**Kick-off memo: 1/10 scale rock crawler**

Competition drivers want a ready-to-run, radio-controlled rock crawler with four driven wheels, in the 2.2 inch class. They own, drive and mend their cars, often between runs. We plan 100 a year, as a premium product: workmanship comes before price, but tooling must pay at that number.

**Needs**
- Class rules: 55.9 mm bead seats; wheelbase up to 318 mm at ride height.
- Fits a 490 x 290 x 190 mm carry case. At most 3.5 kg ready to drive.
- 4 N m at either axle for 2 s; a steady climb up a 45 degree slab; at least 1.2 m/s on the flat.
- A wheel in the air must not rob the others of drive. The driver can hold the front or rear pair still for tight turns.
- At least 60 mm clear under the middle, 40 mm under the axles.
- Each axle drops at least 25 mm from ride height. Both front wheels steer at least 35 degrees each way, touching nothing at ride height.
- Runs of 15 minutes.
- Falls from half-metre ledges damage only parts that can be swapped at the course.
- Works in dust, mud and splashes.
- At the course, with hex keys: change tyres and foams, and replace a broken axle shaft without opening a gearbox.
- Places to add ballast, front and rear.

**Must take**
- Brushed 540 motors: 36 mm can, 50 mm long, 3.175 mm shaft, 0.114 N m at 12 A stall, 11,100 rpm at 11.1 V.
- A standard 25-tooth servo, 1.96 N m, case up to 41 x 20.2 x 25.4 mm.
- An 11.1 V, 850 mAh pack, 30 x 58 x 22 mm.
- Wheels on 12 mm hexes with M4 nuts.

We have a small precision shop for machining, sheet work, printing and moulding, and suppliers for castings, forgings, composites, heat treatment, plating and electronics.

---

## What the rocks ask for

I size at the 3.5 kg limit, or 34 N.

- **Slab:** 34.3 N x sin 45° x 0.065 m = 1.6 N m from both axles together, held steadily.
- **Jammed wheel:** the full 4 N m of an axle can go through one wheel.
- **Rough landing:** twice the car's weight on one wheel is 69 N. The shock feet are 112 mm apart and the wheel is 104.5 mm out, so the near shock takes 69 x 160.5 / 112 = 99 N upright. Along its lean that is 99 / 0.727 = 136 N at the rear, and 99 / 0.699 = 142 N at the front, where the shocks lean more.
- **Steering:** the wheel's middle is 32 mm outside the kingpin. With all the weight on the front tyres and a friction of 1, they resist with 34.3 x 0.032 = 1.1 N m.

## Where the motors go, and other choices

| Choice | Taken | Rejected, and why |
|---|---|---|
| Drive | a motor and gearbox on each axle | Two motors in the frame: 36 mm cans side by side fill 72 mm, the whole width of the cab, and propeller shafts must follow the axles |
| Reduction | three spur stages | A worm at about 50% efficiency gives 0.114 x 39.4 x 0.5 = 2.2 N m. Two equal spur stages need a 75-tooth last wheel, 77 mm across at module 1, which leaves 26 mm of clearance |
| Axle | solid spool | A differential sends the drive to the wheel in the air |
| Ride height | shocks fully closed | At mid-stroke about 15 mm of droop is left, short of 25 |
| Tyres | clamped between rings | Glue makes each change of foam a new tyre |

The price is a 164 g motor on each axle, tyres that scrub in turns, and no upward shock travel.

## Getting 4 N m out of a 540 motor

At 90% efficiency the ratio must be 4 / (0.114 x 0.9) = 39. Teeth of 14:50, 12:53 and 12:30 give 39.4, so stall torque is 4.0 N m. No-load speed is 281 rpm, or 1.9 m/s. Held at 3 A, each axle gives about 1 N m: 2.0 N m in all, against 1.6.

The last mesh carries 4 / 0.015 = 267 N on teeth of module 1, 7 mm wide. That is 38 MPa of unit load, or about 115 MPa at the root with a form factor of 3.

Axle shafts are 42CrMo4, hardened to at least 900 MPa yield.

- The 5 mm drive hexagon sees 5.3 x 4000 / 5³ = 170 MPa.
- The tightest place in plain torsion is the 5 mm journal at the wheel's 2.1 mm pin hole: 4000 N mm / 15.1 mm³ = 265 MPa nominal, against some 520 in shear. The hole's notch and repeated jams are still to be worked out.
- The front joint's 5 mm neck also bends at lock: 326 MPa of bending with 163 of torsion makes about 430.

## Links, shocks and a narrow frame

Two 3 mm chassis plates stand inside two 3 mm cab plates. The gap is 7 mm, the width of a link ball, so the upper links' frame pins are held on both sides. Four links locate each axle. The upper pair meet on the gearbox; the lower pair spread to the tubes. The front lower links are cranked inward to clear the steered tyres, and the rear ones bow up.

The shocks have 22 mm of stroke. A 0.17 N/mm spring pulls each one shut, so the frame rides low and the axles drop into holes.

## Steering

The servo's 24 mm horn pulls with 1.96 / 0.024 = 82 N. On a 26 mm knuckle arm that is 2.1 N m straight ahead, against 1.1. The outer wheel's arm stops on its carrier at 45 degrees, when the inner wheel has turned 40. The controller is to halt the servo a degree earlier.

## Materials and processes at 100 a year

Only the tyre earns a mould.

| Pieces | Material | Process | Asked of the shape |
|---|---|---|---|
| Frame plates | 7075-T6 | laser-cut, drilled; cab sockets milled | flat outlines |
| Gear cases, covers, ears | 6061-T6 | milled from billet | rounded pockets, flat joints |
| Carriers, knuckles, link brackets | 7075-T6 | milled | open to a cutter |
| Axle tubes, spacers, clamp rings, shock bodies and caps | 6061-T6 | turned; tubes and caps also milled | steps along one axis |
| Suspension links, tie rod | 6061-T6 | bar, tapped; lower ones bent | one bend in each lower link |
| Gears | 16MnCr5 | turned, hobbed, case-hardened | run-out beside the teeth |
| Axle shafts, stub axles | 42CrMo4 | turned, milled, hardened, ground | flats with a round run-out |
| Rims, skid | acetal | turned; milled | thick walls |
| Roof, tail panel | polycarbonate, 1 mm | cut, formed | single curves |
| Servo plate | 5052-H32 | cut, bent | one bend |
| Controller lid | PA12 | printed | even walls |
| Tyres; inserts | natural rubber; foam | moulded; cut | split tread mould |
| Front weights | brass | turned | plain rings |

Bought parts include motors, servo, receiver, pack, bearings, rod ends, O-rings, plugs and screws.

## Power and leads

One board under the roof carries a bridge chip for each motor, so either axle can be braked alone. It is to allow 12 A for 2 s, then 3 A. Its aluminium base takes the heat. Motor leads, 2.4 mm thick, are tied to the upper links with slack for droop. The battery plug is the main disconnect.

## Assembly and repair

Axles, shocks, links and wheels are built on the bench. The frame is stacked on its side, then the axles, shocks, panels and wheels go on.

For a rear shaft, take off the wheel, its hex and pin, and a hub with two set screws; the shaft then pulls out with its bearing. At the front, undo the kingpin screws and the arm's link screw, draw out the knuckle and shaft together, loosen the joint's set screw and push out its cross pin. The spool's hexagon runs right through, so a broken end can be pushed out from the other side once that shaft is out too. Six screws open a wheel.

## Check against the brief

| Target | Verdict |
|---|---|
| Bead seat; wheelbase | met: 55.9 mm; 312 mm |
| Carry case | met: 442 x 260 x 169 mm |
| 3.5 kg | met on estimate: 2.75 kg budgeted, nearer 3.0 as drawn; to be weighed |
| 4 N m; speed | speed met by calculation: about 1.4 m/s at 3 A. 4 N m not shown: it takes 4 / (0.114 x 39.4) = 89% efficiency, and 90 is assumed; 13:51 in the first stage would give 4.4 N m and 1.3 m/s |
| 45 degree slab | to be tested: 2.0 N m in all against 1.6, but the rear axle carries most of the weight there, and the tyres need a friction of at least 1; with over 1.0 / 1.6 = 63% of the load at the rear, 3 A is too little at that friction, so the split must be worked out |
| Wheel in the air; holding a pair | wheel in the air: met by the spools; holding not shown: a shorted motor brakes only while it turns, so a holding current must be worked out; control software still to be written and tested |
| Clearance | met on round tyres: 69 mm at the skid, 47 mm at the gear cases; toward the front axle the lower links dip to about 52 mm. Tyre sag over 7 mm would miss, and is to be measured |
| Axle drop | to be tested: the stops allow about 30 mm, but the shock springs pull against the hanging axle's weight, and the lighter rear one may stay short of 25. There the shocks are drawn out 17 mm, and two springs of 0.37 N/mm would hold up about 10 N, roughly all that axle weighs. Springs of 0.17 N/mm, pressed 3.6 mm in a shut shock, hold up 2 x 0.17 x (3.6 + 17) x 0.7 = 4.9 N. That leaves about 5 N to overcome the drag of the rod seals, with the axle still to be weighed. They press a shut shock with the same 0.6 N, but hold the frame down less once it has opened; whether the shocks close fully at ride height must be tried |
| Steering angle | met: 40 degrees at the inner wheel's stop, about 39 where the controller halts the servo |
| Tyres free at ride height | to be tested: the closest gap is estimated at 0.5 mm; if play and flex use it up, the links need more crank |
| 15 minutes | to be tested: allows 0.85 / 0.25 = 3.4 A on average; at full throttle both motors at 3 A would empty the pack in under 9 minutes, and the slab's 1.6 N m, at 6 x 1.6 / 2.0 = 4.8 A, in under 11. Half throttle halves the slab's draw on the pack to 2.4 A, enough for 21 minutes at 1.9 x (0.5 - 2.4 / 12) = 0.57 m/s with the servo at rest; straining all the time at 2 A and 6 V, it would add 2 x 6 / 11.1 = 1.1 A and bring that just under 15. An average above 3.4 A needs a larger pack than the 850 mAh one the brief sets |
| Falls | not shown: 34.3 x 0.5 = 17 J on one tyre, crushed 33 mm down to its rings, means over 500 N, and the shock tops open at about 93. Their screws must be held at both ends, then drop-tested |
| Dust, mud, splashes | to be tested: bearings are shielded and the board lacquered, but case joints have no gasket; they need sealant, and the wheel bearings rubber seals |
| Course repairs | missed on tools: no gearbox is opened, but besides hex keys the wheel nuts need a 7 mm spanner. A lock nut under the steering arm would need a 5.5 mm one too, so the arm's own thread holds the link screw, with thread lock renewed at each repair |
| Ballast | met: about 105 g of brass in each front wheel, a tray over the rear axle |
| Motors, servo, pack, hexes | met: 41.5 mm for the servo, a 31 x 59 mm well for the pack |
| 100 a year; premium | not costed; only the tyre needs a mould, to be priced against 400 tyres a year |

**Trade-offs, and what stays open**
- In a fall the M3 screws at the shock tops are likely to go first. With 1.5 kN of preload a standoff stays shut to about 1.4 N m, or 190 N at 7.5 mm: nearly three car weights on one wheel. A half-metre fall exceeds that, so this joint must change.
- At full lock and full articulation together, the tread lugs brush the links by an estimated 2 to 3 mm.
- In the long front tube only 0.35 mm is left between a servo-post hole and the shaft bore; the drilling tolerance must be worked out.
- Soft rod seals and harder bump rings share one size and must be kept apart at the bench.

**To the buyer:** No hex key turns the M4 wheel nuts you ask for: may a 7 mm spanner join the kit?

design.py (build123d, millimetres) builds the pieces and their assembly, and ends with product, the parts list, where each made piece names the folder of its shop programs. Its other words: bodies: what moves as one, the first standing still; joins: how the copies of a body hold; joints: a tree, each at 0 in the pose drawn; stops: copies that meet at the end of a range; loops: pins that close a linkage; couples: gears, screws, belts and cables; rolls: how it runs on the floor; springs: their two ends; cables: drawn only; order: each copy with the way it comes from, and how far; show: about six seconds of the product at work; along: threaded on before the wire is fixed; yearly: how many are made in a year; spec: the ratings, loads, sizes and flows of such a product; drives: what moves each axis. Part 1 of 3:

FILE: design.py
"""Motor-on-axle competition rock crawler, 1/10 scale, 2.2 inch class. The nose points to -y."""
import math
from functools import cache

from build123d import *


def polar(r, degrees, at=(0, 0)):
    return at[0] + r * math.cos(math.radians(degrees)), at[1] + r * math.sin(math.radians(degrees))


def ring_of(r, count, first=0, at=(0, 0)):
    return [polar(r, first + k * 360 / count, at) for k in range(count)]


# ---------------------------------------------------------------- stance
WHEELBASE, TRACK, TYRE_D = 312, 209, 130
AXLE_Z = TYRE_D / 2
CASTER, LOCK = 8, 45  # the outer wheel's lock; the inner one turns 40 degrees
M3_CLEAR, M25_CLEAR = 3.2, 2.7

# ---------------------------------------------------------------- rod ends, bought
BALL_D, BALL_L, BALL_NECK, BALL_FLANGE = 6.8, 7, 4.1, (5.2, 0.4)
EYE_D, EYE_W = 9.6, 3.2
END_L, SHORT_END_L = 22, 12  # from the ball's centre to the end of the shank

# ---------------------------------------------------------------- frame; places are (y, z)
PLATE_T, CAB_W, CHASSIS_W = 3, 66, 46
CAB_X, CHASSIS_X = CAB_W / 2 + PLATE_T, CHASSIS_W / 2 + PLATE_T  # outer faces
LINK_X = CHASSIS_X + BALL_L / 2
SPACER_D, TAIL_BAR_D, SPACER_THREAD = 6.35, 4.6, 9
BAR_SOCKET, BAR_PLAY, PIVOT_STUD, PIVOT_THREAD = 0.8, 0.1, 25, 10.5  # the cab's bars stand in sockets, the upper links on studs
STANDOFF_D, STANDOFF_L = 6, 4
UPPER_PIVOTS = (-45, 112), (20, 113)
LOWER_PIVOTS = (-26, 74), (26, 74)
ROOF_BARS = (-34, 155), (30, 162)
NOSE_TIP, TAIL_TIP = (-111, 118), (107, 128)
SKID_L, SKID_T, SKID_Z, SKID_RAMP = 72, 14, 69, 4
SKID_SCREW = (0, LOWER_PIVOTS[0][1])
PANEL_T, ROOF_W, ROOF_R, PANEL_LAP = 1, 64, 120, 2
TAIL_W, TAIL_END_W, TAIL_LEAN, TAIL_R = 62, 57, 10, 8
TIE_X, TIE_W, TIE_T, TIE_HOLE, TIE_BACK = 28, 2.5, 1, 3.6, 5

# ---------------------------------------------------------------- electrics
VOLTS, MOTOR_STALL_A, SERVO_A, FUSE_A = 11.1, 12, 2, 15
BATTERY, BATTERY_Y, BATTERY_PLAY, BATTERY_SINK, NOSE_L = (30, 58, 22), -1, 0.5, 5, 13
STRAP_W, STRAP_T, STRAP_Y, STRAP_SINK = 10, 1, -13, 4.5
LEAD_D, RIBBON_D, POLE, LEAD_TIE_BACK = 2.4, 1.4, 2.5, 27
BOARD_W, BOARD_Y, BOARD_T, BOARD_AT, BOARD_TILT = 60, (-32, 33), 1.6, (3, 136.5), -24
BOARD_HOLES = [(x, y) for y in (-28.5, 29) for x in (-26.5, 26.5)]
BASE_T, BASE_RELIEF, BASE_BEVEL, BASE_THREAD, BASE_SCREWS, BOARD_BOSS = 7, 1, 4, 8, [(-23.5, -4), (21, -4)], 6
BASE_POCKETS = [((-21.5, 21.5), (-30, -10), 5.5), ((-30, 30), (-19, 0), 5.5), ((-23.2, 23.2), (18, 33), 3)]  # x, y and depth
LID_WALL, LID_GAP, LID_TOP, LID_BEVEL, HEAT_PAD = 1.4, 0.5, 11.2, 3, ((-25, 25), (3, 16), 1.2)
XT30, XT30_NOSE, XT30_GRIP, XT30_FACE = (10.2, 5.2), (8.4, 3.6, 6), 7, BOARD_Y[1] + 1  # AMASS XT30; the halves meet at the face
MOTOR_SOCKET_X, POWER_SOCKET_L, POWER_PIN_D = 16, 9, 2.7
BATTERY_PINS_Y, MOTOR_PINS_Y = XT30_FACE - 13, XT30_FACE - 8
XH_PITCH, XH_END, XH_W, XH_H, XH_WALL, XH_PLUG = 2.5, 4.9, 5.75, 7, 0.8, 9.8  # JST XH
SIGNALS = {"Radio": (5, (19, -7.5)), "Servo": (3, (22.5, -15.5)), "Sensor": (2, (12, -15.5))}  # poles and place
BRIDGE, BRIDGE_Y = (17.2, 16, 2.3), 11.5  # MultiPowerSO-30
SWITCH, SWITCH_AT, SWITCH_KNOB, SWITCH_LEGS = (4.4, 8.6, 4.7), (-27.3, -10), (4, 2), (8.2, 1.5)
RECEIVER, TAPE_T = (26, 16, 8), 1

# ---------------------------------------------------------------- gearbox; places are (toward the frame, up) from the axle, levels run along the axle
MODULES, PINIONS, WHEELS = (0.5, 0.6, 1), (14, 12, 12), (50, 53, 30)  # three spur stages, motor first
SHIFT, BACKLASH, PRESSURE_ANGLE = 0.3, 0.05, 20
CENTRES = [m * (a + b) / 2 for m, a, b in zip(MODULES, PINIONS, WHEELS)]
RATIO = math.prod(WHEELS) / math.prod(PINIONS)
TRAIN_ANGLES = 42, -12, 63  # from each wheel to its pinion
SECOND = polar(CENTRES[2], TRAIN_ANGLES[2])
FIRST = polar(CENTRES[1], TRAIN_ANGLES[1], SECOND)
MOTOR = polar(CENTRES[0], TRAIN_ANGLES[0], FIRST)
COVER_TOP, COVER_OUT, COVER_IN = -42, -39.5, -37
CASE_OUT, CASE_FLOOR, SEAM, MOTOR_FACE, HALF_FLOOR, NOTCH, HALF_OUT, BOSS_TOP = -30, -26, -19, -14, -12, -11.5, -8, -6.5
AXLE_R, SECOND_R, FIRST_R, MOTOR_R, BOSS_R, LUG_R, RIDGE_R, WAIST_R, COVE_R = 18, 20, 15.5, 18.5, 6.5, 3.5, 2.8, 15, 2.2
SPOOL_ROOM, SECOND_ROOM, FIRST_ROOM, MOTOR_ROOM, PINION_ROOM, SHAFT_ROOM = 32.6, 33.8, 26.8, 31.2, 16, 7
CASE_SCREW = polar(19.3, 157)
COVER_SCREWS = [polar(18, 110, MOTOR), polar(18, -55, MOTOR), (24, -4.5)]
DOWELS, DOWEL_D, DOWEL_L, DOWEL_PROUD, DOWEL_LUG_R = [(42.5, 6.5), (28, 38)], 2.5, 6, 2, 3  # a short pin at each end of a hole
LINK_ROOM_R = 20  # hollows the underside where the front lower link passes
EAR, EAR_T, EAR_R, EAR_SPACER, EAR_SCREWS = (27, 52), 4, 4.2, 2, [(15.5, 30), (21, 39)]
MOTOR_D, MOTOR_L, MOTOR_PILOT, MOTOR_SHAFT, MOTOR_FLAT = 36, 50, 13, 3.175, 1.2  # 540 motor face
MOTOR_SCREWS = ring_of(12.5, 2, TRAIN_ANGLES[0] + 90, MOTOR)
MR84, MR105, MR115, MR106, MR128, B686, B695 = (4, 8, 3), (5, 10, 4), (5, 11, 4), (6, 10, 3), (8, 12, 3.5), (6, 13, 5), (5, 13, 4)  # bore, outside, width
RELIEF, END_PLAY, PRESS, SEAT_FIT, DOWEL_FIT = 0.3, 0.1, 0.02, 0.01, 0.01  # bearing seats are M7
PINION_FACE, PINION_NECK, PINION_HUB, PINION_HUB_D = (-33.3, -28.7), 5.8, (-22.5, -18), 9.5
FIRST_WHEEL, FIRST_PINION, FIRST_SEAT, FIRST_HUB = (-33, -29), (-27, -19.6), 5.6, 10
SECOND_WHEEL, SECOND_PINION, SECOND_SEAT = (-25.3, -20.3), (-20.3, -12.5), 8
SPOOL_FACE, SPOOL_SHOULDER, DRIVE_HEX, DRIVE_L, DRIVE_RUNOUT = (-19.7, -12.7), 8.8, 5, 10.5, 3
SPOOL_HOLES, SPOOL_HOLE_D, SECOND_HOLES, SECOND_HOLE_D = ring_of(8.2, 6, 30), 5, ring_of(10, 6, 30), 6  # lighten the two big wheels

# ---------------------------------------------------------------- axle tubes and shafts; x from the vehicle's middle
TUBE_W, TUBE_H, TUBE_CORNER, TUBE_BORE, TUBE_END_D = 15, 12, 18.6, 6.3, 11.8
FLANGE_D, FLANGE_T, SPIGOT_D, SPIGOT_L = 26.5, 4.5, 15, 4
FLANGE_SCREWS = ring_of(10.3, 4)
TUBE_HOLE = 5.1  # pairs of M3 holes, each side of the shaft
FRONT_END, REAR_END = (57, 65), (88, 96.5)  # the turned ends
SHAFT_D, SHAFT_GAP = 6, 0.3
WAIST_D, WAIST_FROM, WAIST_COLLAR, WAIST_CONE = 5.6, 15, 4, 1  # the rear shafts are ground down between drive end and collar, to run free in their tubes
BRACKET_X, BRACKET_T, BRACKET_BAR, TOWER_R = 49, 7, 4, 3.7
FOOT, LOWER_EYE = (14, 16), (16, -4)
FOOT_X = BRACKET_X + (BRACKET_T + BALL_L) / 2
FRONT_FOOT_Y, EYE_SEAT_X, EYE_TURN, EYE_ROOM = 12, 1.5, 30, 6.5  # at the front the lower link's seat is turned, so that the link leaves inward
BRACKET_TOP = TUBE_H / 2 + BRACKET_BAR
HUB_D, LIP_T, LIP_D = 18, 1, 8.6

# ---------------------------------------------------------------- steering; levels run outward from the kingpin
KINGPIN_X = 72.5
CARRIER_D, CARRIER_W, CARRIER_EAR, CARRIER_EAR_R = 26, 22, (7.5, 12), 3.75
CARRIER_GRUB, CARRIER_GRUB_ANGLES, GRUB_L, DOG, DOG_HOLE = 3.2, (-135, -45), 8, (1.95, 1.5), 2  # ISO 4028 M3
KNUCKLE_D, KNUCKLE_EAR, KNUCKLE_EAR_R, KNUCKLE_DISC, KNUCKLE_BARREL = 32, (12.55, 15.5), 4.2, (4, 6), 17
KNUCKLE_BOSS = 25, 9
ARM_L, ARM_LEAN, ARM, ARM_R, ARM_ROOT = 26, 3, (6.5, 13.5), 4, 2
BUSH_D, BUSH_L, BUSH_FLANGE = 4.5, 3.6, (7, 0.5)
JOINT_BALL, JOINT_NECK, NECK_R, JOINT_TIP, JOINT_SLOT = 11, 5, 1, 4.6, 2.6
BARREL_D, BARREL_L, BARREL_THREAD, JOINT_PIN, JOINT_PLAY = 6, 9, 2.5, 2.5, 0.06
CUP_D, CUP_MOUTH, CUP_FLOOR, CUP_BACK, INNER_BEARING = 14, -2.3, 5.8, 7.4, 8.4
LINK_D, LINK_STUD, LOWER_D, LOWER_BEND, LOWER_R = 7, 10, 8, 30, 80
KNEE, KNEE_R = (33, 50.5, -10), 32  # a front lower link passes inside the steered tyre and under the gearbox
END_CLOCK = 15  # a front lower link's rod end at the frame is turned on its stud, so that the knee can't sag into the tyre
LINK_THREAD = 4, 0.7, LINK_STUD + 1  # a steel stud joins each rod end to its link

# ---------------------------------------------------------------- servo mount and tray; in the axle's coordinates
SERVO, SERVO_HOLES, SERVO_EAR_T, SERVO_NOSE, SERVO_SHAFT_X, SPLINE_D = (40.5, 20.2, 25.4), (48, 10), 2.5, 6.5, -10, 5.9  # standard servo pattern, 25T spline
SERVO_X = BRACKET_X - SERVO_HOLES[0] / 2
POST_X = BRACKET_X - SERVO_HOLES[0]
POST_D, POST_L = 8, 25
POST_NECK, SERVO_ROOM = (6, 12), 41.5  # room for any case up to 41 mm long, and for the drag link at lock
SERVO_Z = BRACKET_TOP + POST_L
SERVO_SCREWS = [(x, y) for x in (POST_X, BRACKET_X) for y in (TUBE_HOLE, -TUBE_HOLE)]
POSTS, SERVO_BOLTS = SERVO_SCREWS[::3], SERVO_SCREWS[1:3]
BLOCK_X, BLOCK_W, BLOCK_STEP = (-1.8, 9), 18, (3.5, 1.5, 1.5)
HORN_L, HORN_T, HORN_DROP = 24, 3, 11
GUARD_X, GUARD_T, GUARD_R, GUARD_ANGLE, GUARD_FOOT, GUARD_RISE, GUARD_HOLE = (-6.5, 53.5), 2, 2, 130, (-18.2, 9.5), 24.5, (11, 3)
TRAY_X, TRAY_Y, TRAY_TAB, TRAY_T, TRAY_LIFT, PAD_T = (21, 73), (-25, 9), (15, -8), 3, 7, 1.5
TRAY_NOTCH, TRAY_POST_X, TAB_HOLE = (66, -9.5), 69, (18.2, -3.5)

# ---------------------------------------------------------------- wheels; x from the vehicle's middle
HEX, HEX_CORNER, HEX_X, HEX_NOSE, HEX_PIN, HEX_PIN_X = 12, 13.4, (98, 106), 6.5, (2, 10), 103  # 12 mm hex drive; the rim shuts the pin in
PIN_HOLE = 2.1
STUB_D, STUB_SHOULDER, STUB_END = 5, 105.5, 117
BEAD_D, RIM_W, RIM_RIB, RIM_BORE, BEAD_W, WELL_D, WELL_W = 55.9, 25.3, 62, 44, 2.6, 55, 15  # 2.2 inch bead seat
WEB, WEB_PILOT, HUB_HOLE = (-3, 5), 1.5, 4.2  # from the wheel's middle
RING_D, RING_T, RING_SINK = 64, 3, 1.3
RING_SCREWS, WEB_HOLES, WEB_HOLE_D, WEIGHT_SCREWS = ring_of(24.9, 6), ring_of(16, 6), 9, ring_of(14.5, 3, 30)
WEIGHT_D, WEIGHT_STEP, WEIGHT_BORE, WEIGHT_X = 38, 35, 18, KINGPIN_X + KNUCKLE_DISC[1] + 0.4
WEIGHT_CUP, WEIGHT_FLOOR, WEIGHT_THREAD = 31, 8, 5.5
TYRE_WALL, LUG_H, LUG_PITCHES, BEAD_SQUEEZE = 2, 3, 14, 0.2
CROWN_R, SHOULDER_R, SHOULDER_ANGLE, SIDEWALL, SIDEWALL_R = TYRE_D / 2 - LUG_H, 10, 14, (45.5, 11), 13
CROWN_SEAM, WALL_RIB = 0.4, (0.6, 135)  # the mould's seam; the ring on each sidewall, and its place on the wall's curve
FOAM_D, FOAM_W, CORE_D = 114, 38, 80  # two-stage insert

# ---------------------------------------------------------------- shocks; levels from the foot's ball
SHOCK_L, STROKE, SHOCK_TOP_Y = 68, 22, 97
SHOCK_TOP_X = CAB_X + STANDOFF_L + BALL_L / 2
SHOCK_TOP_Z = AXLE_Z + FOOT[1] + math.sqrt(SHOCK_L ** 2 - (FOOT_X - SHOCK_TOP_X) ** 2 - (WHEELBASE / 2 - FOOT[0] - SHOCK_TOP_Y) ** 2)
SHOCK_TOPS = (-SHOCK_TOP_Y, SHOCK_TOP_Z), (SHOCK_TOP_Y, SHOCK_TOP_Z)
FRONT_FOOT = FRONT_FOOT_Y, SHOCK_TOP_Z - AXLE_Z - math.sqrt(SHOCK_L ** 2 - (FOOT_X - SHOCK_TOP_X) ** 2 - (WHEELBASE / 2 - FRONT_FOOT_Y - SHOCK_TOP_Y) ** 2)
CAP_D, CAP, CAP_KNURL, CAP_SEAT, LUG_D, LUG_W, RACE_D = 16, (7.5, 18.5), 15, 10.5, 10, 3.4, 8
BODY_D, BODY, BODY_THREAD, THREAD_D, THREAD_PITCH, BORE_D = 12.4, (11.3, 54.5), (13.2, 38), 13, 0.75, 10
CAP_THREAD = 12  # the cap is tapped past the body's thread, so that the body seats on the bladder
ROD_D, ROD, PISTON, GUIDE, GUIDE_D, SEALS, SEAL_D, CORD = 4, (13.8, 63), (16.1, 18.6), (48, 49.5), 9, (50, 53.5), 6.5, 1.5
SEAL_LEAD, SEAL_LEAD_ANGLE, SEAL_LEAD_R = 1.1, 20, 0.3  # the seal seat's lead-in with rounded edges, to ISO 3601-2
SEAL_MOUTH = SEAL_D + 2 * SEAL_LEAD * math.tan(math.radians(SEAL_LEAD_ANGLE))
SPRING_D, SPRING_WIRE, SPRING_COILS, SPRING_FREE = 9.5, 0.5, 5, 33  # 0.17 N/mm, pulls the shock shut; soft, to help the rear axle drop, which is still to be tested


# ================================================================ sketches and features
def cove(a, b, r):
    """The hollow round of radius r that blends round a into round b."""
    d = math.dist(a[:2], b[:2])
    turn = math.acos((d * d + (a[2] + r) ** 2 - (b[2] + r) ** 2) / (2 * d * (a[2] + r)))
    return *polar(a[2] + r, math.degrees(math.atan2(b[1] - a[1], b[0] - a[0]) - turn), a), -r


def wrap(*rounds):
    """The outline of tangents and arcs about rounds (x, y, radius), anticlockwise; a negative radius is hollow."""
    normals = [math.degrees(math.atan2(b[1] - a[1], b[0] - a[0]) - math.acos(max(-1, min(1, (a[2] - b[2]) / math.dist(a[:2], b[:2])))))
               for a, b in zip(rounds, rounds[1:] + rounds[:1])]
    with BuildSketch() as sketch:
        with BuildLine():
            for k, (here, after) in enumerate(zip(rounds, rounds[1:] + rounds[:1])):
                start, end, r = normals[k - 1], normals[k], here[2]
                sweep = (end - start) % 360 if r > 0 else -((start - end) % 360)
                leave, reach = polar(r, end, here), polar(after[2], end, after)
                tangent = math.dist(leave, reach) > 1e-3
                ThreePointArc(polar(r, start, here), polar(r, start + sweep / 2, here), leave if tangent else reach)
                if tangent:
                    Line(leave, reach)
        make_face()
    return sketch.sketch


def discs(*places):
    """Circles (x, y, diameter) as one sketch."""
    with BuildSketch() as sketch:
        for x, y, d in places:
            with Locations((x, y)):
                Circle(d / 2)
    return sketch.sketch


def panel(xs, ys, corner=0):
    with BuildSketch() as sketch:
        with Locations((sum(xs) / 2, sum(ys) / 2)):
            RectangleRounded(abs(xs[1] - xs[0]), abs(ys[1] - ys[0]), corner) if corner else Rectangle(abs(xs[1] - xs[0]), abs(ys[1] - ys[0]))
    return sketch.sketch


def about(size):
    return -size / 2, size / 2


def hexagon(flats, corner=0):
    with BuildSketch() as sketch:
        RegularPolygon(flats / 2, 6, major_radius=False)
        if corner:
            fillet(sketch.vertices(), corner)
    return sketch.sketch


def half_section(start, outside, inside=(), edge=0.3):
    """A turned piece's half section: steps (diameter, end level) from start on; every edge that faces an end is chamfered."""
    def side(steps, sign):
        levels, sizes, points = [start, *(z for _, z in steps)], [sign * d / 2 for d, _ in steps], []
        for k, r in enumerate(sizes):
            for z, way, others in ((levels[k], 1, sizes[:k][::-1]), (levels[k + 1], -1, sizes[k + 1:])):
                proud = r and all(r > other for other in others)
                c = min(edge, (levels[k + 1] - levels[k]) / 3, (r - others[0]) / 3 if others else edge) if proud else 0
                c = math.floor(c * 20 + 1e-6) / 20
                points += [(abs(r - c), z), (abs(r), z + way * c)][::way] if c else [(abs(r), z)]
        return points
    with BuildSketch(Plane.XZ) as sketch:
        Polygon(*side(inside or [(0, outside[-1][1])], -1)[::-1], *side(outside, 1), align=None)
    return sketch.sketch


def gear(stage, pinion):
    """Involute spur teeth, the first one on +x."""
    module, teeth, shift = MODULES[stage], (PINIONS if pinion else WHEELS)[stage], SHIFT if pinion else -SHIFT
    pitch, slope = module * teeth / 2, math.radians(PRESSURE_ANGLE)
    base, tip, root = pitch * math.cos(slope), tip_d(stage, pinion) / 2, pitch - module * (1.25 - shift)
    involute = lambda a: math.tan(a) - a
    half = lambda r: math.degrees((math.pi / 2 + 2 * shift * math.tan(slope) - BACKLASH / module) / teeth + involute(slope) - involute(math.acos(min(base / r, 1))))
    low = max(base, root)
    radii = [low + (tip - low) * f for f in (0, 0.15, 0.4, 0.7, 1)]
    with BuildSketch() as sketch:
        with BuildLine():
            for k in range(teeth):
                at, step = k * 360 / teeth, 360 / teeth
                for way in (-1, 1):
                    Spline(*[polar(r, at + way * half(r)) for r in radii])
                    if root < low:
                        Line(polar(root, at + way * half(low)), polar(low, at + way * half(low)))
                ThreePointArc(polar(tip, at - half(tip)), polar(tip, at), polar(tip, at + half(tip)))
                ThreePointArc(polar(root, at + half(low)), polar(root, at + step / 2), polar(root, at + step - half(low)))
        make_face()
    return sketch.sketch


def tip_d(stage, pinion):
    return MODULES[stage] * ((PINIONS[stage] + 2 * SHIFT if pinion else WHEELS[stage] - 2 * SHIFT) + 2)


def layer(sketch, low, high, mode=Mode.ADD, plane=Plane.XY):
    """Extrudes a sketch between two levels."""
    extrude(plane.offset(low) * sketch, high - low, dir=plane.z_dir, mode=mode)


def holes(places, d, low, high, plane=Plane.XY):
    layer(discs(*[(*place, d) for place in places]), low, high, Mode.SUBTRACT, plane)


def lead_in(place, d, level, way, size=0.3, plane=Plane.XY):
    """A chamfer at the mouth of a bore that opens toward way (+1 or -1)."""
    with Locations(plane.location * Pos(*place, level - way * size / 2)):
        Cone(*(d / 2, d / 2 + size)[::way], size, mode=Mode.SUBTRACT)


def bearing_seat(place, size, level, way):
    """A blind seat that opens toward way, with a relief under the inner ring."""
    bore, outside, width = size
    holes([place], outside - SEAT_FIT, *sorted((level, level - way * width)))
    holes([place], outside - 1.6, *sorted((level, level - way * (width + RELIEF))))
    lead_in(place, outside - SEAT_FIT, level, way)


def root_fillet(part, d, levels, radius=0.5):
    """Rounds the inside corners where a round meets a face, for the quench."""
    fillet([edge for edge in part.edges().filter_by(GeomType.CIRCLE) if abs(edge.radius - d / 2) < 1e-3 and any(abs(edge.arc_center.Z - z) < 1e-3 for z in levels)], radius)


def cut_teeth(stage, pinion, face):
    with BuildSketch() as gaps:
        Circle(tip_d(stage, pinion) / 2 + 1)
        add(gear(stage, pinion), mode=Mode.SUBTRACT)
    layer(gaps.sketch_local, *face, Mode.SUBTRACT)


UP_Y = Plane.ZX  # sketches in (z, x), levels along y
UP_X = Plane.YZ  # sketches in (y, z), levels along x
ORIGIN = [(0, 0)]


# ================================================================ frame
def bar_round(place, r):
    return *place, r


ROOF_CENTRE = cove(bar_round(ROOF_BARS[0], -SPACER_D / 2), bar_round(ROOF_BARS[1], -SPACER_D / 2), ROOF_R)[:2]
ROOF_ANGLES = [math.degrees(math.atan2(z - ROOF_CENTRE[1], y - ROOF_CENTRE[0])) for y, z in ROOF_BARS]
ROOF_ENDS = ROOF_ANGLES[0] + math.degrees(PANEL_LAP / ROOF_R), ROOF_ANGLES[1] - math.degrees(PANEL_LAP / ROOF_R)
ROOF_HOLES = ROOF_ANGLES[0] - math.degrees(TIE_BACK / ROOF_R), ROOF_ANGLES[1] + math.degrees(TIE_BACK / ROOF_R)
BOARD_PLACE = Pos(0, *BOARD_AT) * Rot(BOARD_TILT, 0, 0)
BASE_ENDS = [tuple((BOARD_PLACE * Pos(0, *place)).position)[1:] for place in BASE_SCREWS]
CAB_BARS = [*[(place, SPACER_D) for place in (SHOCK_TOPS[0], *ROOF_BARS)], (SHOCK_TOPS[1], TAIL_BAR_D)]
CAB_HOLES = [*SHOCK_TOPS, *ROOF_BARS, *UPPER_PIVOTS, *BASE_ENDS]
CHASSIS_HOLES = [*UPPER_PIVOTS, *LOWER_PIVOTS, SKID_SCREW]
CAB_RIM = 5
CAB_WINDOWS = [((-20, 153, 3), (-4.5, 144, 3), (20, 137, 3), (22, 156, 3), (0, 158, 3)),  # the first gives a finger the switch and the plugs
               ((-78, 128.5, 2.5), (-46, 122, 3), (6, 121, 3), (-35, 141, 4)),
               ((34, 123, 3), (74, 130, 2.5), (36, 149, 3))]


def make_cab_side(inner):
    front, rear = (bar_round(bar, CAB_RIM) for bar in ROOF_BARS)
    with BuildPart() as plate:
        layer(wrap((*NOSE_TIP, 4.5), (-95, 108, -12), (*UPPER_PIVOTS[0], 6), (*UPPER_PIVOTS[1], 6), (86, 101, -20), (*TAIL_TIP, 4), (*SHOCK_TOPS[1], 5.5),
                   rear, (*ROOF_CENTRE, ROOF_R - SPACER_D / 2 + CAB_RIM), front, (*SHOCK_TOPS[0], 6)), 0, PLATE_T)
        for window in CAB_WINDOWS:
            layer(wrap(*window), 0, PLATE_T, Mode.SUBTRACT)
        holes(CAB_HOLES, M3_CLEAR, 0, PLATE_T)
        for place, d in CAB_BARS:
            holes([place], d + BAR_PLAY, inner - BAR_SOCKET, inner + BAR_SOCKET)
    return plate.part


def make_cab_plate():
    return make_cab_side(PLATE_T)


def make_left_cab_plate():
    return make_cab_side(0)


def make_chassis_plate():
    front, rear = (bar_round(pivot, 4.2) for pivot in UPPER_PIVOTS)
    with BuildPart() as plate:
        layer(wrap((*LOWER_PIVOTS[0], 5), (*LOWER_PIVOTS[1], 5), rear, cove(rear, front, 38), front), 0, PLATE_T)
        layer(wrap((-20, 85, 3), (18, 85, 3), (17, 89, 3), (-22, 89, 3)), 0, PLATE_T, Mode.SUBTRACT)
        holes(CHASSIS_HOLES, M3_CLEAR, 0, PLATE_T)
    return plate.part


def tapped_end(level, way, d=3, pitch=0.5, depth=SPACER_THREAD, place=(0, 0), plane=Plane.XY):
    """A blind tapped hole that opens toward way, drilled three pitches deeper than its thread."""
    holes([place], d, *sorted((level, level - way * depth)), plane)
    holes([place], d - pitch, *sorted((level, level - way * (depth + 3 * pitch))), plane)


def make_spacer(d, length, *thread):
    with BuildPart() as spacer:
        revolve(half_section(-length / 2, [(d, length / 2)], edge=0.2), Axis.Z)
        for way in (-1, 1):
            tapped_end(way * length / 2, way, *thread)
    return spacer.part


def make_cab_spacer():
    return make_spacer(SPACER_D, CAB_W + 2 * BAR_SOCKET)


def make_chassis_spacer():
    return make_spacer(SPACER_D, CHASSIS_W, 3, 0.5, PIVOT_THREAD)


def make_tail_bar():
    return make_spacer(TAIL_BAR_D, CAB_W + 2 * BAR_SOCKET)


def make_sleeve(d, length):
    with BuildPart() as sleeve:
        revolve(half_section(0, [(d, length)], [(M3_CLEAR, length)], edge=0.1), Axis.Z)
    return sleeve.part


def make_standoff():
    return make_sleeve(STANDOFF_D, STANDOFF_L)


STRAP_SLOT, STRAP_BEVEL, SKID_THREAD = (3.4, STRAP_W + 3.6), 2, 11
STRAP_SLOTS = [(side * (BATTERY[0] / 2 + 1.5), STRAP_Y) for side in (-1, 1)]
SKID_HOLES = [(y, z - SKID_Z) for y, z in (*LOWER_PIVOTS, SKID_SCREW)]
BED, NOSE_TOP = SKID_T - BATTERY_SINK, SKID_T - BATTERY_SINK + BATTERY[2]


def strap_channel():
    return Pos(0, STRAP_Y) * panel(about(2 * STRAP_SLOTS[1][0] + STRAP_SLOT[0]), about(STRAP_SLOT[1]), 1.6)


def make_skid():
    """The pack lies in a well behind a nose of its own height, and lifts out to the rear; its strap is sunk well under the wear face"""
    with BuildPart() as skid:
        layer(panel(about(CHASSIS_W), about(SKID_L)), 0, SKID_T)
        chamfer(skid.edges().filter_by(Axis.X).group_by(Axis.Z)[0], SKID_RAMP)
        layer(panel(about(CHASSIS_W), (-SKID_L / 2, NOSE_L - SKID_L / 2)), SKID_T, NOSE_TOP)
        layer(Pos(0, BATTERY_Y) * panel(*[about(size + 2 * BATTERY_PLAY) for size in BATTERY[:2]], 3), BED, NOSE_TOP, Mode.SUBTRACT)
        layer(strap_channel(), 0, STRAP_SINK, Mode.SUBTRACT)
        chamfer(skid.faces().sort_by(Axis.Z)[0].inner_wires()[0].edges(), STRAP_BEVEL)
        for x, y in STRAP_SLOTS:
            layer(Pos(x, y) * panel(*map(about, STRAP_SLOT), 1.6), 0, SKID_T, Mode.SUBTRACT)
        for way in (-1, 1):
            for place in SKID_HOLES:
                tapped_end(way * CHASSIS_W / 2, way, depth=SKID_THREAD, place=place, plane=UP_X)
    return skid.part


def make_roof():
    """Rolled about x; the origin is the centre of its curve."""
    with BuildPart() as roof:
        with BuildSketch(Plane.XY) as strip:
            with Locations((0, ROOF_R + PANEL_T / 2)):
                Rectangle(ROOF_W, PANEL_T)
        revolve(Rot(ROOF_ENDS[1], 0, 0) * strip.sketch, Axis.X, ROOF_ENDS[0] - ROOF_ENDS[1])
        for angle in ROOF_HOLES:
            holes([(-TIE_X, 0), (TIE_X, 0)], TIE_HOLE, ROOF_R - 1, ROOF_R + 2, Plane.XY.rotated((angle - 90, 0, 0)))
    return roof.part


# The tail panel lies against the rear roof bar, drops, and runs back level over the tail bar.
TAIL_BED = SHOCK_TOP_Z + TAIL_BAR_D / 2
TAIL_TOP = polar(SPACER_D / 2, TAIL_LEAN, ROOF_BARS[1])
TAIL_ANGLE = 90 - TAIL_LEAN
TAIL_TANGENT = (TAIL_R + PANEL_T) * math.tan(math.radians(TAIL_ANGLE / 2))
TAIL_DROP = (TAIL_TOP[1] - TAIL_BED) / math.cos(math.radians(TAIL_LEAN))
TAIL_START = TAIL_TOP[0] + TAIL_DROP * math.sin(math.radians(TAIL_LEAN)) + TAIL_TANGENT
TAIL_FLAT, TAIL_RISE = round(SHOCK_TOP_Y + PANEL_LAP - TAIL_START), round(TAIL_DROP - TAIL_TANGENT + 1)
TAIL_HOLE = SHOCK_TOP_Y - TIE_BACK - TAIL_START
TAIL_TOP_HOLE = TAIL_DROP - TAIL_TANGENT - TIE_BACK


def flange_plane(radius, thickness, angle):
    """The outer face of a flange that is bent up about x at the origin: y runs up the flange from the bend's end."""
    end = polar(radius + thickness, -90 - angle, (0, radius + thickness))
    return Plane((0, *end), x_dir=(-1, 0, 0), z_dir=(0, *polar(1, 90 - angle)))


def bend(xs, radius, thickness, angle):
    strip = Plane.XZ * panel(xs, (0, thickness))
    revolve(strip, Axis((0, 0, radius + thickness), (-1, 0, 0)), angle)


def make_tail_panel():
    leg = flange_plane(TAIL_R, PANEL_T, TAIL_ANGLE)
    with BuildPart() as tail:
        with BuildSketch():
            Polygon((-TAIL_W / 2, 0), (TAIL_W / 2, 0), (TAIL_END_W / 2, TAIL_FLAT), (-TAIL_END_W / 2, TAIL_FLAT), align=None)
        extrude(amount=PANEL_T)
        bend(about(TAIL_W), TAIL_R, PANEL_T, TAIL_ANGLE)
        layer(panel(about(TAIL_W), (0, TAIL_RISE)), 0, PANEL_T, plane=leg)
        holes([(0, TAIL_HOLE)], TIE_HOLE, 0, PANEL_T)
        holes([(-TIE_X, TAIL_TOP_HOLE), (TIE_X, TAIL_TOP_HOLE)], TIE_HOLE - 0.4, 0, PANEL_T, leg)
    return tail.part


def make_band(rounds, width, thickness, head=None):
    """A tie or strap drawn tight about rounds, with its head at (x, y, angle)."""
    with BuildPart() as band:
        layer(wrap(*[(x, y, r + thickness) for x, y, r in rounds]), *about(width))
        layer(wrap(*rounds), *about(width), Mode.SUBTRACT)
        if head:
            place = Pos(*head[:2]) * Rot(0, 0, head[2])
            layer(place * panel((thickness / 2, 4), about(4.4), 0.4), *about(4.4))
            layer(place * panel((2.5, 4), about(1.2)), *about(width), Mode.SUBTRACT)
    return band.part


def roof_edge(angle, along):
    return *polar(ROOF_R + PANEL_T / 2, angle + math.degrees(along / ROOF_R), ROOF_CENTRE), PANEL_T / 2


def make_front_tie():
    bar = bar_round(ROOF_BARS[0], SPACER_D / 2)
    return make_band([bar, roof_edge(ROOF_HOLES[0], 1), roof_edge(ROOF_ENDS[0], -0.25)], TIE_W, TIE_T, (*polar(bar[2], -115, bar), -115))


def make_rear_tie():
    bar = bar_round(ROOF_BARS[1], SPACER_D / 2)
    on_tail = lambda along: (*polar(along, 90 + TAIL_LEAN, polar(PANEL_T / 2, TAIL_LEAN, TAIL_TOP)), PANEL_T / 2)
    low = on_tail(1 - TIE_BACK)
    return make_band([bar, low, on_tail(0.8), roof_edge(ROOF_ENDS[1], 0.25), roof_edge(ROOF_HOLES[1], -1)], TIE_W, TIE_T,
                     (*polar(PANEL_T / 2, TAIL_LEAN, on_tail(-1.5)), TAIL_LEAN))


def make_tail_tie():
    bar, level = bar_round(SHOCK_TOPS[1], TAIL_BAR_D / 2), TAIL_BED + PANEL_T / 2
    return make_band([bar, (TAIL_START + TAIL_FLAT - 0.25, level, PANEL_T / 2), (TAIL_START + TAIL_HOLE + 1, level, PANEL_T / 2)], TIE_W, TIE_T, (*polar(bar[2], -60, bar), -60))


# ================================================================ electrics
def make_battery():
    with BuildPart() as pack:
        layer(panel(about(BATTERY[0]), about(BATTERY[1])), 0, BATTERY[2])
        fillet(pack.edges(), 2)
    return pack.part


BATTERY_Z = SKID_Z + BED


def make_strap():
    x, top, low = BATTERY[0] / 2, BATTERY_Z + BATTERY[2], SKID_Z + STRAP_SINK
    return make_band([(0.3 - x, low + 0.2, 0.3), (x - 0.3, low + 0.2, 0.3), (x - 2, top - 2, 2), (2 - x, top - 2, 2)], STRAP_W, STRAP_T)


TIED_LEADS, TIED_RIBBON = [polar((LINK_D + LEAD_D) / 2 + 0.05, angle) for angle in (-15, 15)], (0, (LINK_D + RIBBON_D) / 2 + 0.05)


def make_lead_tie(*more):
    """Holds a motor's leads on an upper link, so that they don't flex at their tags."""
    return make_band([(0, 0, LINK_D / 2), *[(*lead, LEAD_D / 2 + 0.05) for lead in TIED_LEADS], *more], TIE_W, TIE_T, (-LINK_D / 2, 0, 180))


def make_front_lead_tie():
    return make_lead_tie((*TIED_RIBBON, RIBBON_D / 2 + 0.05))


def make_controller():
    """The main fuse, two H-bridge chips with current sense and thermal cut-out, the microcontroller and the 6 V regulator; lacquered."""
    with BuildPart() as board:
        layer(panel(about(BOARD_W), BOARD_Y, 2), 0, BOARD_T)
        holes(BOARD_HOLES, M25_CLEAR, 0, BOARD_T)
        holes([(x + pole, MOTOR_PINS_Y if x else BATTERY_PINS_Y) for x in POWER_SOCKETS for pole in (-POLE, POLE)], POWER_PIN_D, 0, BOARD_T)
        holes([(SWITCH_AT[0], SWITCH_AT[1] + y) for y in about(SWITCH_LEGS[0])], SWITCH_LEGS[1], 0, BOARD_T)
    return board.part


def round_board(by, corner):
    return panel(about(BOARD_W + 2 * by), (BOARD_Y[0] - by, BOARD_Y[1] + by), corner)


LID_Y = BOARD_Y[0] - LID_GAP - LID_WALL, BOARD_Y[1] + LID_GAP + LID_WALL
POWER_SOCKETS = -MOTOR_SOCKET_X, 0, MOTOR_SOCKET_X  # rear motor, battery, front motor


def board_corners(reach, corner):
    """A boss at each of the board's holes, which runs out past the board's corner."""
    span_of = lambda at, edge: (at - math.copysign(BOARD_BOSS / 2, at), edge + math.copysign(reach, at))
    return [panel(span_of(x, about(BOARD_W)[x > 0]), span_of(y, BOARD_Y[y > 0]), corner) for x, y in BOARD_HOLES]


def make_controller_base():
    """Spans the cab plates, shuts the board in from below and takes the bridges' heat."""
    with BuildPart() as base:
        layer(panel(about(CAB_W), LID_Y), -BASE_T, 0)
        chamfer(base.edges().filter_by(Axis.X).group_by(Axis.Z)[0].sort_by(Axis.Y)[-1], BASE_BEVEL)
        layer(round_board(LID_GAP, 2) - board_corners(BOARD_BOSS, BOARD_BOSS / 2), -BASE_RELIEF, 0, Mode.SUBTRACT)
        for xs, ys, depth in BASE_POCKETS:
            layer(panel(xs, ys, 2.5), -depth, 0, Mode.SUBTRACT)
        holes(BOARD_HOLES, 2.5, -BASE_T, 0)
        for way in (-1, 1):
            for place in BASE_SCREWS:
                tapped_end(way * CAB_W / 2, way, depth=BASE_THREAD, place=place, plane=UP_X)
    return base.part


def xh_outline(poles, grow=0):
    return panel(about((poles - 1) * XH_PITCH + XH_END + 2 * grow), about(XH_W + 2 * grow))


def make_controller_lid():
    """Its posts press the board onto the base; plugs and switch fill its openings."""
    with BuildPart() as lid:
        layer(round_board(LID_GAP + LID_WALL, 2), 0.2, LID_TOP)
        layer(round_board(LID_GAP, 0.6), 0, LID_TOP - LID_WALL, Mode.SUBTRACT)
        for post in board_corners(1, 0.5):
            layer(post, BOARD_T, LID_TOP)
        layer(panel(about(BOARD_W + 2), (BOARD_Y[0] - 1, BOARD_Y[0] + LID_BEVEL)), LID_TOP - LID_BEVEL - 1, LID_TOP)
        with BuildSketch(UP_X):
            Polygon((LID_Y[0], LID_TOP - LID_BEVEL), (LID_Y[0] + LID_BEVEL, LID_TOP), (LID_Y[0], LID_TOP), align=None)
        extrude(amount=CAB_W, both=True, mode=Mode.SUBTRACT)
        holes(BOARD_HOLES, M25_CLEAR + 0.2, 0, LID_TOP)
        for x in POWER_SOCKETS:
            layer(Pos(x, 0) * panel(about(XT30[0] + 0.8), (BOARD_Y[1], LID_Y[1])), 0, BOARD_T + XT30[1] + 0.4, Mode.SUBTRACT)
        for poles, place in SIGNALS.values():
            layer(Pos(*place) * xh_outline(poles), BOARD_T, LID_TOP, Mode.SUBTRACT)
        layer(Pos(0, SWITCH_AT[1]) * panel((-CAB_W / 2, -BOARD_W / 2), about(2 * SWITCH_KNOB[1] + 1)), 0, BOARD_T + (SWITCH[2] + SWITCH_KNOB[1]) / 2 + 0.4, Mode.SUBTRACT)
    return lid.part


def make_heat_pad():
    xs, ys, thickness = HEAT_PAD
    with BuildPart() as pad:
        layer(panel(xs, ys), 0, thickness)
    return pad.part


def make_xt30(length, nose):
    """Half a keyed plug; its face is z = 0, with the body behind it, and it has the nose or the shroud."""
    width, height, reach = XT30_NOSE
    with BuildSketch() as key:
        add(panel(about(width + 0.02 * nose), about(height + 0.02 * nose)))
        chamfer(key.vertices().group_by(Axis.X)[0], 1)
    with BuildPart() as half:
        layer(panel(about(XT30[0]), about(XT30[1])), -length, 0)
        layer(key.sketch, *((0, reach) if nose else (-reach - 0.2, 0)), Mode.ADD if nose else Mode.SUBTRACT)
    return half.part


def make_xh_socket(poles):
    with BuildPart() as housing:
        layer(xh_outline(poles), 0, XH_H)
        layer(xh_outline(poles, -XH_WALL), 2, XH_H, Mode.SUBTRACT)
    return housing.part


def make_xh_plug(poles):
    with BuildPart() as plug:
        layer(xh_outline(poles, 0.01 - XH_WALL), 2, XH_H + 0.3)
        layer(xh_outline(poles, -0.4), XH_H + 0.3, XH_PLUG)
    return plug.part


def make_bridge_chip():
    with BuildPart() as chip:
        layer(panel(about(BRIDGE[0]), about(BRIDGE[1])), 0, BRIDGE[2])
    return chip.part


def make_switch():
    reach, size = SWITCH_KNOB
    with BuildPart() as switch:
        layer(panel(about(SWITCH[0]), about(SWITCH[1])), 0, SWITCH[2])
        layer(panel((0, size), (SWITCH[2] / 2 - size / 2, SWITCH[2] / 2 + size / 2)), -SWITCH[0] / 2 - reach, 0, plane=UP_X)
    return switch.part


def make_receiver():
    with BuildPart() as case:
        layer(panel(about(RECEIVER[0]), about(RECEIVER[1]), 1.5), -RECEIVER[2], 0)
        layer(panel(about(RECEIVER[1] - 4), (1 - RECEIVER[2], -2)), RECEIVER[0] / 2 - 5, RECEIVER[0] / 2, Mode.SUBTRACT, UP_X)  # bay for the keyed servo plugs
    return case.part


def make_receiver_tape():
    with BuildPart() as tape:
        layer(panel(about(RECEIVER[0] - 2), about(RECEIVER[1] - 4)), 0, TAPE_T)
    return tape.part


MOTOR_TAGS = ring_of(12, 2)


def make_motor_can():
    with BuildPart() as can:
        revolve(half_section(-3.5, [(MOTOR_PILOT, 0), (MOTOR_D, MOTOR_L), (10, MOTOR_L + 3)], [(MOTOR_SHAFT + 0.05, MOTOR_L + 3)], edge=0.6), Axis.Z)
        holes([(x - MOTOR[0], y - MOTOR[1]) for x, y in MOTOR_SCREWS], 3, 0, 5)
        for x, y in MOTOR_TAGS:
            layer(Pos(x, y) * panel(about(0.8), about(4)), MOTOR_L, MOTOR_L + 3)
        for angle in (0, 180):
            layer(Rot(0, 0, angle) * panel((MOTOR_D / 2 - 1.5, MOTOR_D), about(10)), MOTOR_L - 12, MOTOR_L - 7, Mode.SUBTRACT)  # brush vents
    return can.part


def make_motor_rotor():
    with BuildPart() as rotor:
        revolve(half_section(-17, [(MOTOR_SHAFT, MOTOR_L + 3)]), Axis.Z)
        layer(panel((MOTOR_FLAT, 3), about(4)), -17, -4, Mode.SUBTRACT)
    return rotor.part


def spline_teeth():
    with BuildSketch() as sketch:
        Polygon(*[polar(SPLINE_D / 2 - 0.3 * (k % 2), k * 360 / 50) for k in range(50)], align=None)
    return sketch.sketch


def make_servo_case():
    """The origin is under the middle of its ears; the output points down."""
    length, width, height = SERVO
    with BuildPart() as case:
        layer(panel(about(length), about(width), 1.5), -SERVO_NOSE, height - SERVO_NOSE)
        layer(panel(about(length + 14), about(width - 2), 1), 0, SERVO_EAR_T)
        holes([(x, y) for x in about(SERVO_HOLES[0]) for y in about(SERVO_HOLES[1])], 3.6, 0, SERVO_EAR_T)
        holes([(SERVO_SHAFT_X, 0)], SPLINE_D + 0.15, -SERVO_NOSE, 0)
    return case.part


def make_servo_output():
    with BuildPart() as output:
        layer(discs((0, 0, SPLINE_D + 0.1)), -SERVO_NOSE - 0.3, -0.05)
        layer(spline_teeth(), 1.5 - HORN_DROP, -SERVO_NOSE - 0.3)
        holes(ORIGIN, 3, 1.5 - HORN_DROP, 7.5 - HORN_DROP)
    return output.part


def make_servo_horn():
    with BuildPart() as horn:
        layer(wrap((0, 0, 5), (0, -HORN_L, 3.5)), 0, HORN_T)
        layer(discs((0, 0, 10)), HORN_T, HORN_T + 1)
        layer(spline_teeth(), 1.5, HORN_T + 1, Mode.SUBTRACT)
        holes(ORIGIN, M3_CLEAR, 0, HORN_T)
        holes([(0, -HORN_L)], 3, 0, HORN_T)
    return horn.part


# ================================================================ gearbox
AXLE_ROUND, SECOND_ROUND, FIRST_ROUND, MOTOR_ROUND = (0, 0, AXLE_R), (*SECOND, SECOND_R), (*FIRST, FIRST_R), (*MOTOR, MOTOR_R)
RIDGE, EAR_LUG, SECOND_BOSS = (*CASE_SCREW, RIDGE_R), (*EAR_SCREWS[1], LUG_R), (*SECOND, BOSS_R)
TOP_LUG, END_LUG, LOW_LUG = ((*place, LUG_R) for place in COVER_SCREWS)
DOWEL_LUGS = [(*place, DOWEL_LUG_R) for place in DOWELS]
BELLY = [LOW_LUG, cove(LOW_LUG, DOWEL_LUGS[0], LINK_ROOM_R), DOWEL_LUGS[0], END_LUG]
BACK = [EAR_LUG, cove(EAR_LUG, SECOND_ROUND, COVE_R), SECOND_ROUND, cove(SECOND_ROUND, AXLE_ROUND, WAIST_R), AXLE_ROUND]
RIDGED = [cove(AXLE_ROUND, RIDGE, COVE_R), RIDGE, cove(RIDGE, AXLE_ROUND, COVE_R), AXLE_ROUND]


def case_outline():
    return wrap(*BACK, *RIDGED, *BELLY, MOTOR_ROUND, TOP_LUG)


def cover_outline():
    return wrap(*BELLY, MOTOR_ROUND, TOP_LUG, DOWEL_LUGS[1], cove(FIRST_ROUND, SECOND_BOSS, COVE_R), SECOND_BOSS,
                cove(SECOND_BOSS, FIRST_ROUND, COVE_R), FIRST_ROUND)

def make_gear_case():
    """The outer half: the first two stages run in it."""
    with BuildPart() as case:
        layer(case_outline(), CASE_OUT, SEAM)
        layer(cover_outline(), COVER_IN, CASE_OUT)
        layer(discs((0, 0, SPOOL_ROOM), (*SECOND, SECOND_ROOM)), CASE_FLOOR, SEAM, Mode.SUBTRACT)
        layer(discs((*FIRST, FIRST_ROOM), (*MOTOR, MOTOR_ROOM), (*SECOND, SHAFT_ROOM)), COVER_IN, SEAM, Mode.SUBTRACT)
        holes(ORIGIN, SPIGOT_D, CASE_OUT, CASE_FLOOR)
        lead_in((0, 0), SPIGOT_D, CASE_OUT, -1)
        holes([*FLANGE_SCREWS, CASE_SCREW], 2.5, CASE_OUT, SEAM)
        holes(EAR_SCREWS[1:], 3, CASE_OUT, SEAM)
        holes(COVER_SCREWS, M25_CLEAR, COVER_IN, SEAM)
        holes(DOWELS, DOWEL_D - DOWEL_FIT, COVER_IN, SEAM)
    return case.part


EAR_THREAD = 9


def make_motor_case():
    """The inner half: it holds the output gear, the motor and the link ear."""
    with BuildPart() as case:
        layer(case_outline(), SEAM, MOTOR_FACE)
        layer(wrap(*BACK, *RIDGED, LOW_LUG), MOTOR_FACE, NOTCH)
        layer(wrap(*BACK, LOW_LUG), NOTCH, HALF_OUT)
        holes([MOTOR], MOTOR_D + 1.5, MOTOR_FACE, HALF_OUT)
        holes([CASE_SCREW], 5, NOTCH, HALF_OUT)
        layer(wrap(SECOND_BOSS, (*EAR_SCREWS[0], LUG_R + 1)), HALF_OUT, BOSS_TOP)
        layer(wrap(*[(*place, LUG_R) for place in EAR_SCREWS]), HALF_OUT, -EAR_T / 2)
        layer(discs((0, 0, SPOOL_ROOM), (*SECOND, PINION_ROOM)), SEAM, HALF_FLOOR, Mode.SUBTRACT)
        bearing_seat(FIRST, MR84, SEAM, -1)
        bearing_seat(SECOND, MR115, HALF_FLOOR, -1)
        holes(ORIGIN, SPIGOT_D, HALF_FLOOR, HALF_OUT)
        lead_in((0, 0), SPIGOT_D, HALF_OUT, 1)
        holes([MOTOR], MOTOR_PILOT + 0.05, SEAM, MOTOR_FACE)
        holes(MOTOR_SCREWS, M3_CLEAR, SEAM, MOTOR_FACE)
        holes([*FLANGE_SCREWS, *COVER_SCREWS], 2.5, SEAM, HALF_OUT)
        holes([CASE_SCREW], M25_CLEAR, SEAM, NOTCH)
        holes(EAR_SCREWS[1:], M3_CLEAR, SEAM, 0)
        holes(EAR_SCREWS[:1], 3, -EAR_T / 2 - EAR_THREAD, 0)
        holes(EAR_SCREWS[:1], 2.5, SEAM, 0)
        holes(DOWELS, DOWEL_D + 2 * DOWEL_FIT, SEAM, MOTOR_FACE)
    return case.part


def make_case_cover():
    with BuildPart() as cover:
        layer(cover_outline(), COVER_OUT, COVER_IN)
        layer(discs((*SECOND, 2 * BOSS_R), (*FIRST, 2 * BOSS_R - 2)), COVER_TOP, COVER_OUT)
        bearing_seat(FIRST, MR84, COVER_IN, 1)
        bearing_seat(SECOND, MR115, COVER_IN, 1)
        holes(COVER_SCREWS, M25_CLEAR, COVER_OUT, COVER_IN)
        holes(DOWELS, DOWEL_D + 2 * DOWEL_FIT, COVER_OUT, COVER_IN)
    return cover.part


def make_link_ear():
    with BuildPart() as ear:
        layer(wrap((*EAR_SCREWS[0], LUG_R), (*EAR, EAR_R), (EAR_SCREWS[1][0] - 1, EAR_SCREWS[1][1] + 1, EAR_R)), *about(EAR_T))
        holes([EAR, *EAR_SCREWS], M3_CLEAR, *about(EAR_T))
    return ear.part


def make_ear_spacer():
    return make_sleeve(STANDOFF_D, EAR_SPACER)


PINION_GRUB = sum(PINION_HUB) / 2


def make_motor_pinion():
    with BuildPart() as pinion:
        revolve(half_section(PINION_FACE[0], [(tip_d(0, True), PINION_FACE[1]), (PINION_NECK, PINION_HUB[0]), (PINION_HUB_D, PINION_HUB[1])],
                             [(MOTOR_SHAFT + 0.025, PINION_HUB[1])], edge=0.2), Axis.Z)
        cut_teeth(0, True, PINION_FACE)
        holes([(0, PINION_GRUB)], 3, *about(PINION_HUB_D), UP_X)
    return pinion.part


def make_first_shaft():
    bore, _, width = MR84
    with BuildPart() as shaft:
        revolve(half_section(COVER_IN - width, [(bore, COVER_IN + END_PLAY), (bore + 1, FIRST_WHEEL[0]), (FIRST_SEAT + PRESS, FIRST_PINION[0]), (tip_d(1, True), FIRST_PINION[1]),
                                                (bore + 1, SEAM - END_PLAY), (bore, SEAM + width)], edge=0.2), Axis.Z)
        cut_teeth(1, True, FIRST_PINION)
    return shaft.part


def make_first_wheel():
    with BuildPart() as wheel:
        revolve(half_section(FIRST_WHEEL[0], [(tip_d(0, False), FIRST_WHEEL[1]), (FIRST_HUB, FIRST_PINION[0])], [(FIRST_SEAT, FIRST_PINION[0])]), Axis.Z)
        root_fillet(wheel, FIRST_HUB, FIRST_WHEEL)
        cut_teeth(0, False, FIRST_WHEEL)
    return wheel.part


def make_second_shaft():
    bore, _, width = MR115
    with BuildPart() as shaft:
        revolve(half_section(COVER_IN - width, [(bore, COVER_IN + END_PLAY), (bore + 1.2, SECOND_WHEEL[0]), (SECOND_SEAT + PRESS, SECOND_PINION[0]), (tip_d(2, True), SECOND_PINION[1]),
                                                (bore + 1.2, HALF_FLOOR - END_PLAY), (bore, HALF_FLOOR + width)]), Axis.Z)
        cut_teeth(2, True, SECOND_PINION)
    return shaft.part


def make_second_wheel():
    with BuildPart() as wheel:
        revolve(half_section(SECOND_WHEEL[0], [(tip_d(1, False), SECOND_WHEEL[1])], [(SECOND_SEAT, SECOND_WHEEL[1])]), Axis.Z)
        cut_teeth(1, False, SECOND_WHEEL)
        holes(SECOND_HOLES, SECOND_HOLE_D, *SECOND_WHEEL)
    return wheel.part


SPOOL = CASE_FLOOR - MR128[2], HALF_FLOOR + MR128[2]
SPOOL_HEX, SPOOL_PILOT = DRIVE_HEX + 0.06, DRIVE_HEX + 0.1


def make_spool_gear():
    """A solid spool with no differential: both axle shafts key into its hexagon"""
    with BuildPart() as spool:
        revolve(half_section(SPOOL[0], [(MR128[0], CASE_FLOOR + END_PLAY), (SPOOL_SHOULDER, SPOOL_FACE[0]), (tip_d(2, False), SPOOL_FACE[1]), (SPOOL_SHOULDER, HALF_FLOOR - END_PLAY),
                                        (MR128[0], SPOOL[1])], [(SPOOL_PILOT, SPOOL[1])]), Axis.Z)
        root_fillet(spool, SPOOL_SHOULDER, SPOOL_FACE, 0.4)
        cut_teeth(2, False, SPOOL_FACE)
        holes(SPOOL_HOLES, SPOOL_HOLE_D, *SPOOL_FACE)
        layer(hexagon(SPOOL_HEX), *SPOOL, Mode.SUBTRACT)
    return spool.part


# ================================================================ axle tubes and shafts
TUBE_ROOTS = {-1: -CASE_OUT, 1: HALF_OUT}  # how far out each side's flange sits
TUBES = {"front short": (-1, FRONT_END, MR106, [BRACKET_X]), "front long": (1, FRONT_END, MR106, [POST_X, 40, BRACKET_X]),
         "rear short": (-1, REAR_END, MR105, [BRACKET_X, 73]), "rear long": (1, REAR_END, MR105, [4, BRACKET_X, TRAY_POST_X, 83])}
POST_HOLES = [(x - TUBE_ROOTS[1], y) for x, y in POSTS]  # the posts' screws pass through these from below


def tube_sizes(kind):
    """Levels from the flange's joint face: the square's end, the tube's end and the hole pairs; and the outer bearing."""
    side, end, bearing, places = TUBES[kind]
    root = TUBE_ROOTS[side]
    return end[0] - root, end[1] - root, [x - root for x in places], bearing


def dog_holes(kind):
    """Angle and level of the holes that set a front carrier's caster"""
    side = TUBES[kind][0]
    return [(angle - side * CASTER, FRONT_END[0] + CARRIER_GRUB - TUBE_ROOTS[side]) for angle in CARRIER_GRUB_ANGLES if kind.startswith("front")]


def make_tube(kind):
    square, end, levels, (_, seat, width) = tube_sizes(kind)
    inner = MR128[2] - SPIGOT_L
    with BuildPart() as tube:
        revolve(half_section(-SPIGOT_L, [(SPIGOT_D - 0.03, 0), (FLANGE_D, FLANGE_T), (TUBE_CORNER, square), (TUBE_END_D, end)],
                             [(MR128[1] - SEAT_FIT, inner), (MR128[1] - 1.6, inner + 0.5), (TUBE_BORE, end - width - 0.5), (seat - 1.6, end - width), (seat - SEAT_FIT, end)]), Axis.Z)
        with BuildSketch() as flats:
            Circle(TUBE_CORNER)
            Rectangle(TUBE_W, TUBE_H, mode=Mode.SUBTRACT)
        layer(flats.sketch_local, FLANGE_T, square, Mode.SUBTRACT)
        holes(FLANGE_SCREWS, M25_CLEAR, 0, FLANGE_T)
        holes([(z, x) for z in levels for x in (-TUBE_HOLE, TUBE_HOLE)], 3, *about(TUBE_H), UP_Y)
        if kind == "front long":
            holes(POST_HOLES, M3_CLEAR, *about(TUBE_H), UP_Y)
        for angle, level in dog_holes(kind):
            holes([(0, level)], DOG_HOLE, 0, TUBE_END_D, UP_X.rotated((0, 0, angle)))
    return tube.part


def make_front_short_tube():
    return make_tube("front short")


def make_front_long_tube():
    return make_tube("front long")


def make_rear_short_tube():
    return make_tube("rear short")


def make_rear_long_tube():
    return make_tube("rear long")


def make_bracket(foot, hand=0):
    """Lies over the tube and hangs behind it; the shock's foot is above, the lower link below. hand is the side on which a front one has its turned seat."""
    back, top, root = TUBE_W / 2 + 0.7, TUBE_H / 2, 1.6
    with BuildPart() as bracket:
        layer(wrap((-7.5, top + 1, 1), (back - root, top - root, -root), (back + 1, -3, 1), (*LOWER_EYE, TOWER_R), (*foot, TOWER_R),
                   (FOOT[0] - TOWER_R - root, BRACKET_TOP + root, -root), (-7.5, BRACKET_TOP - 1, 1)), *about(BRACKET_T))
        holes([foot] if hand else [foot, LOWER_EYE], 3, *about(BRACKET_T))
        holes([(0, -TUBE_HOLE), (0, TUBE_HOLE)], M3_CLEAR, top - 1, BRACKET_TOP, UP_Y)
        if hand:
            layer(panel(about(2 * EYE_ROOM), about(2 * EYE_ROOM)), 0, BRACKET_T, Mode.SUBTRACT, eye_seat(hand))
            holes(ORIGIN, 3, -BRACKET_T - 1, 0, eye_seat(hand))
    return bracket.part
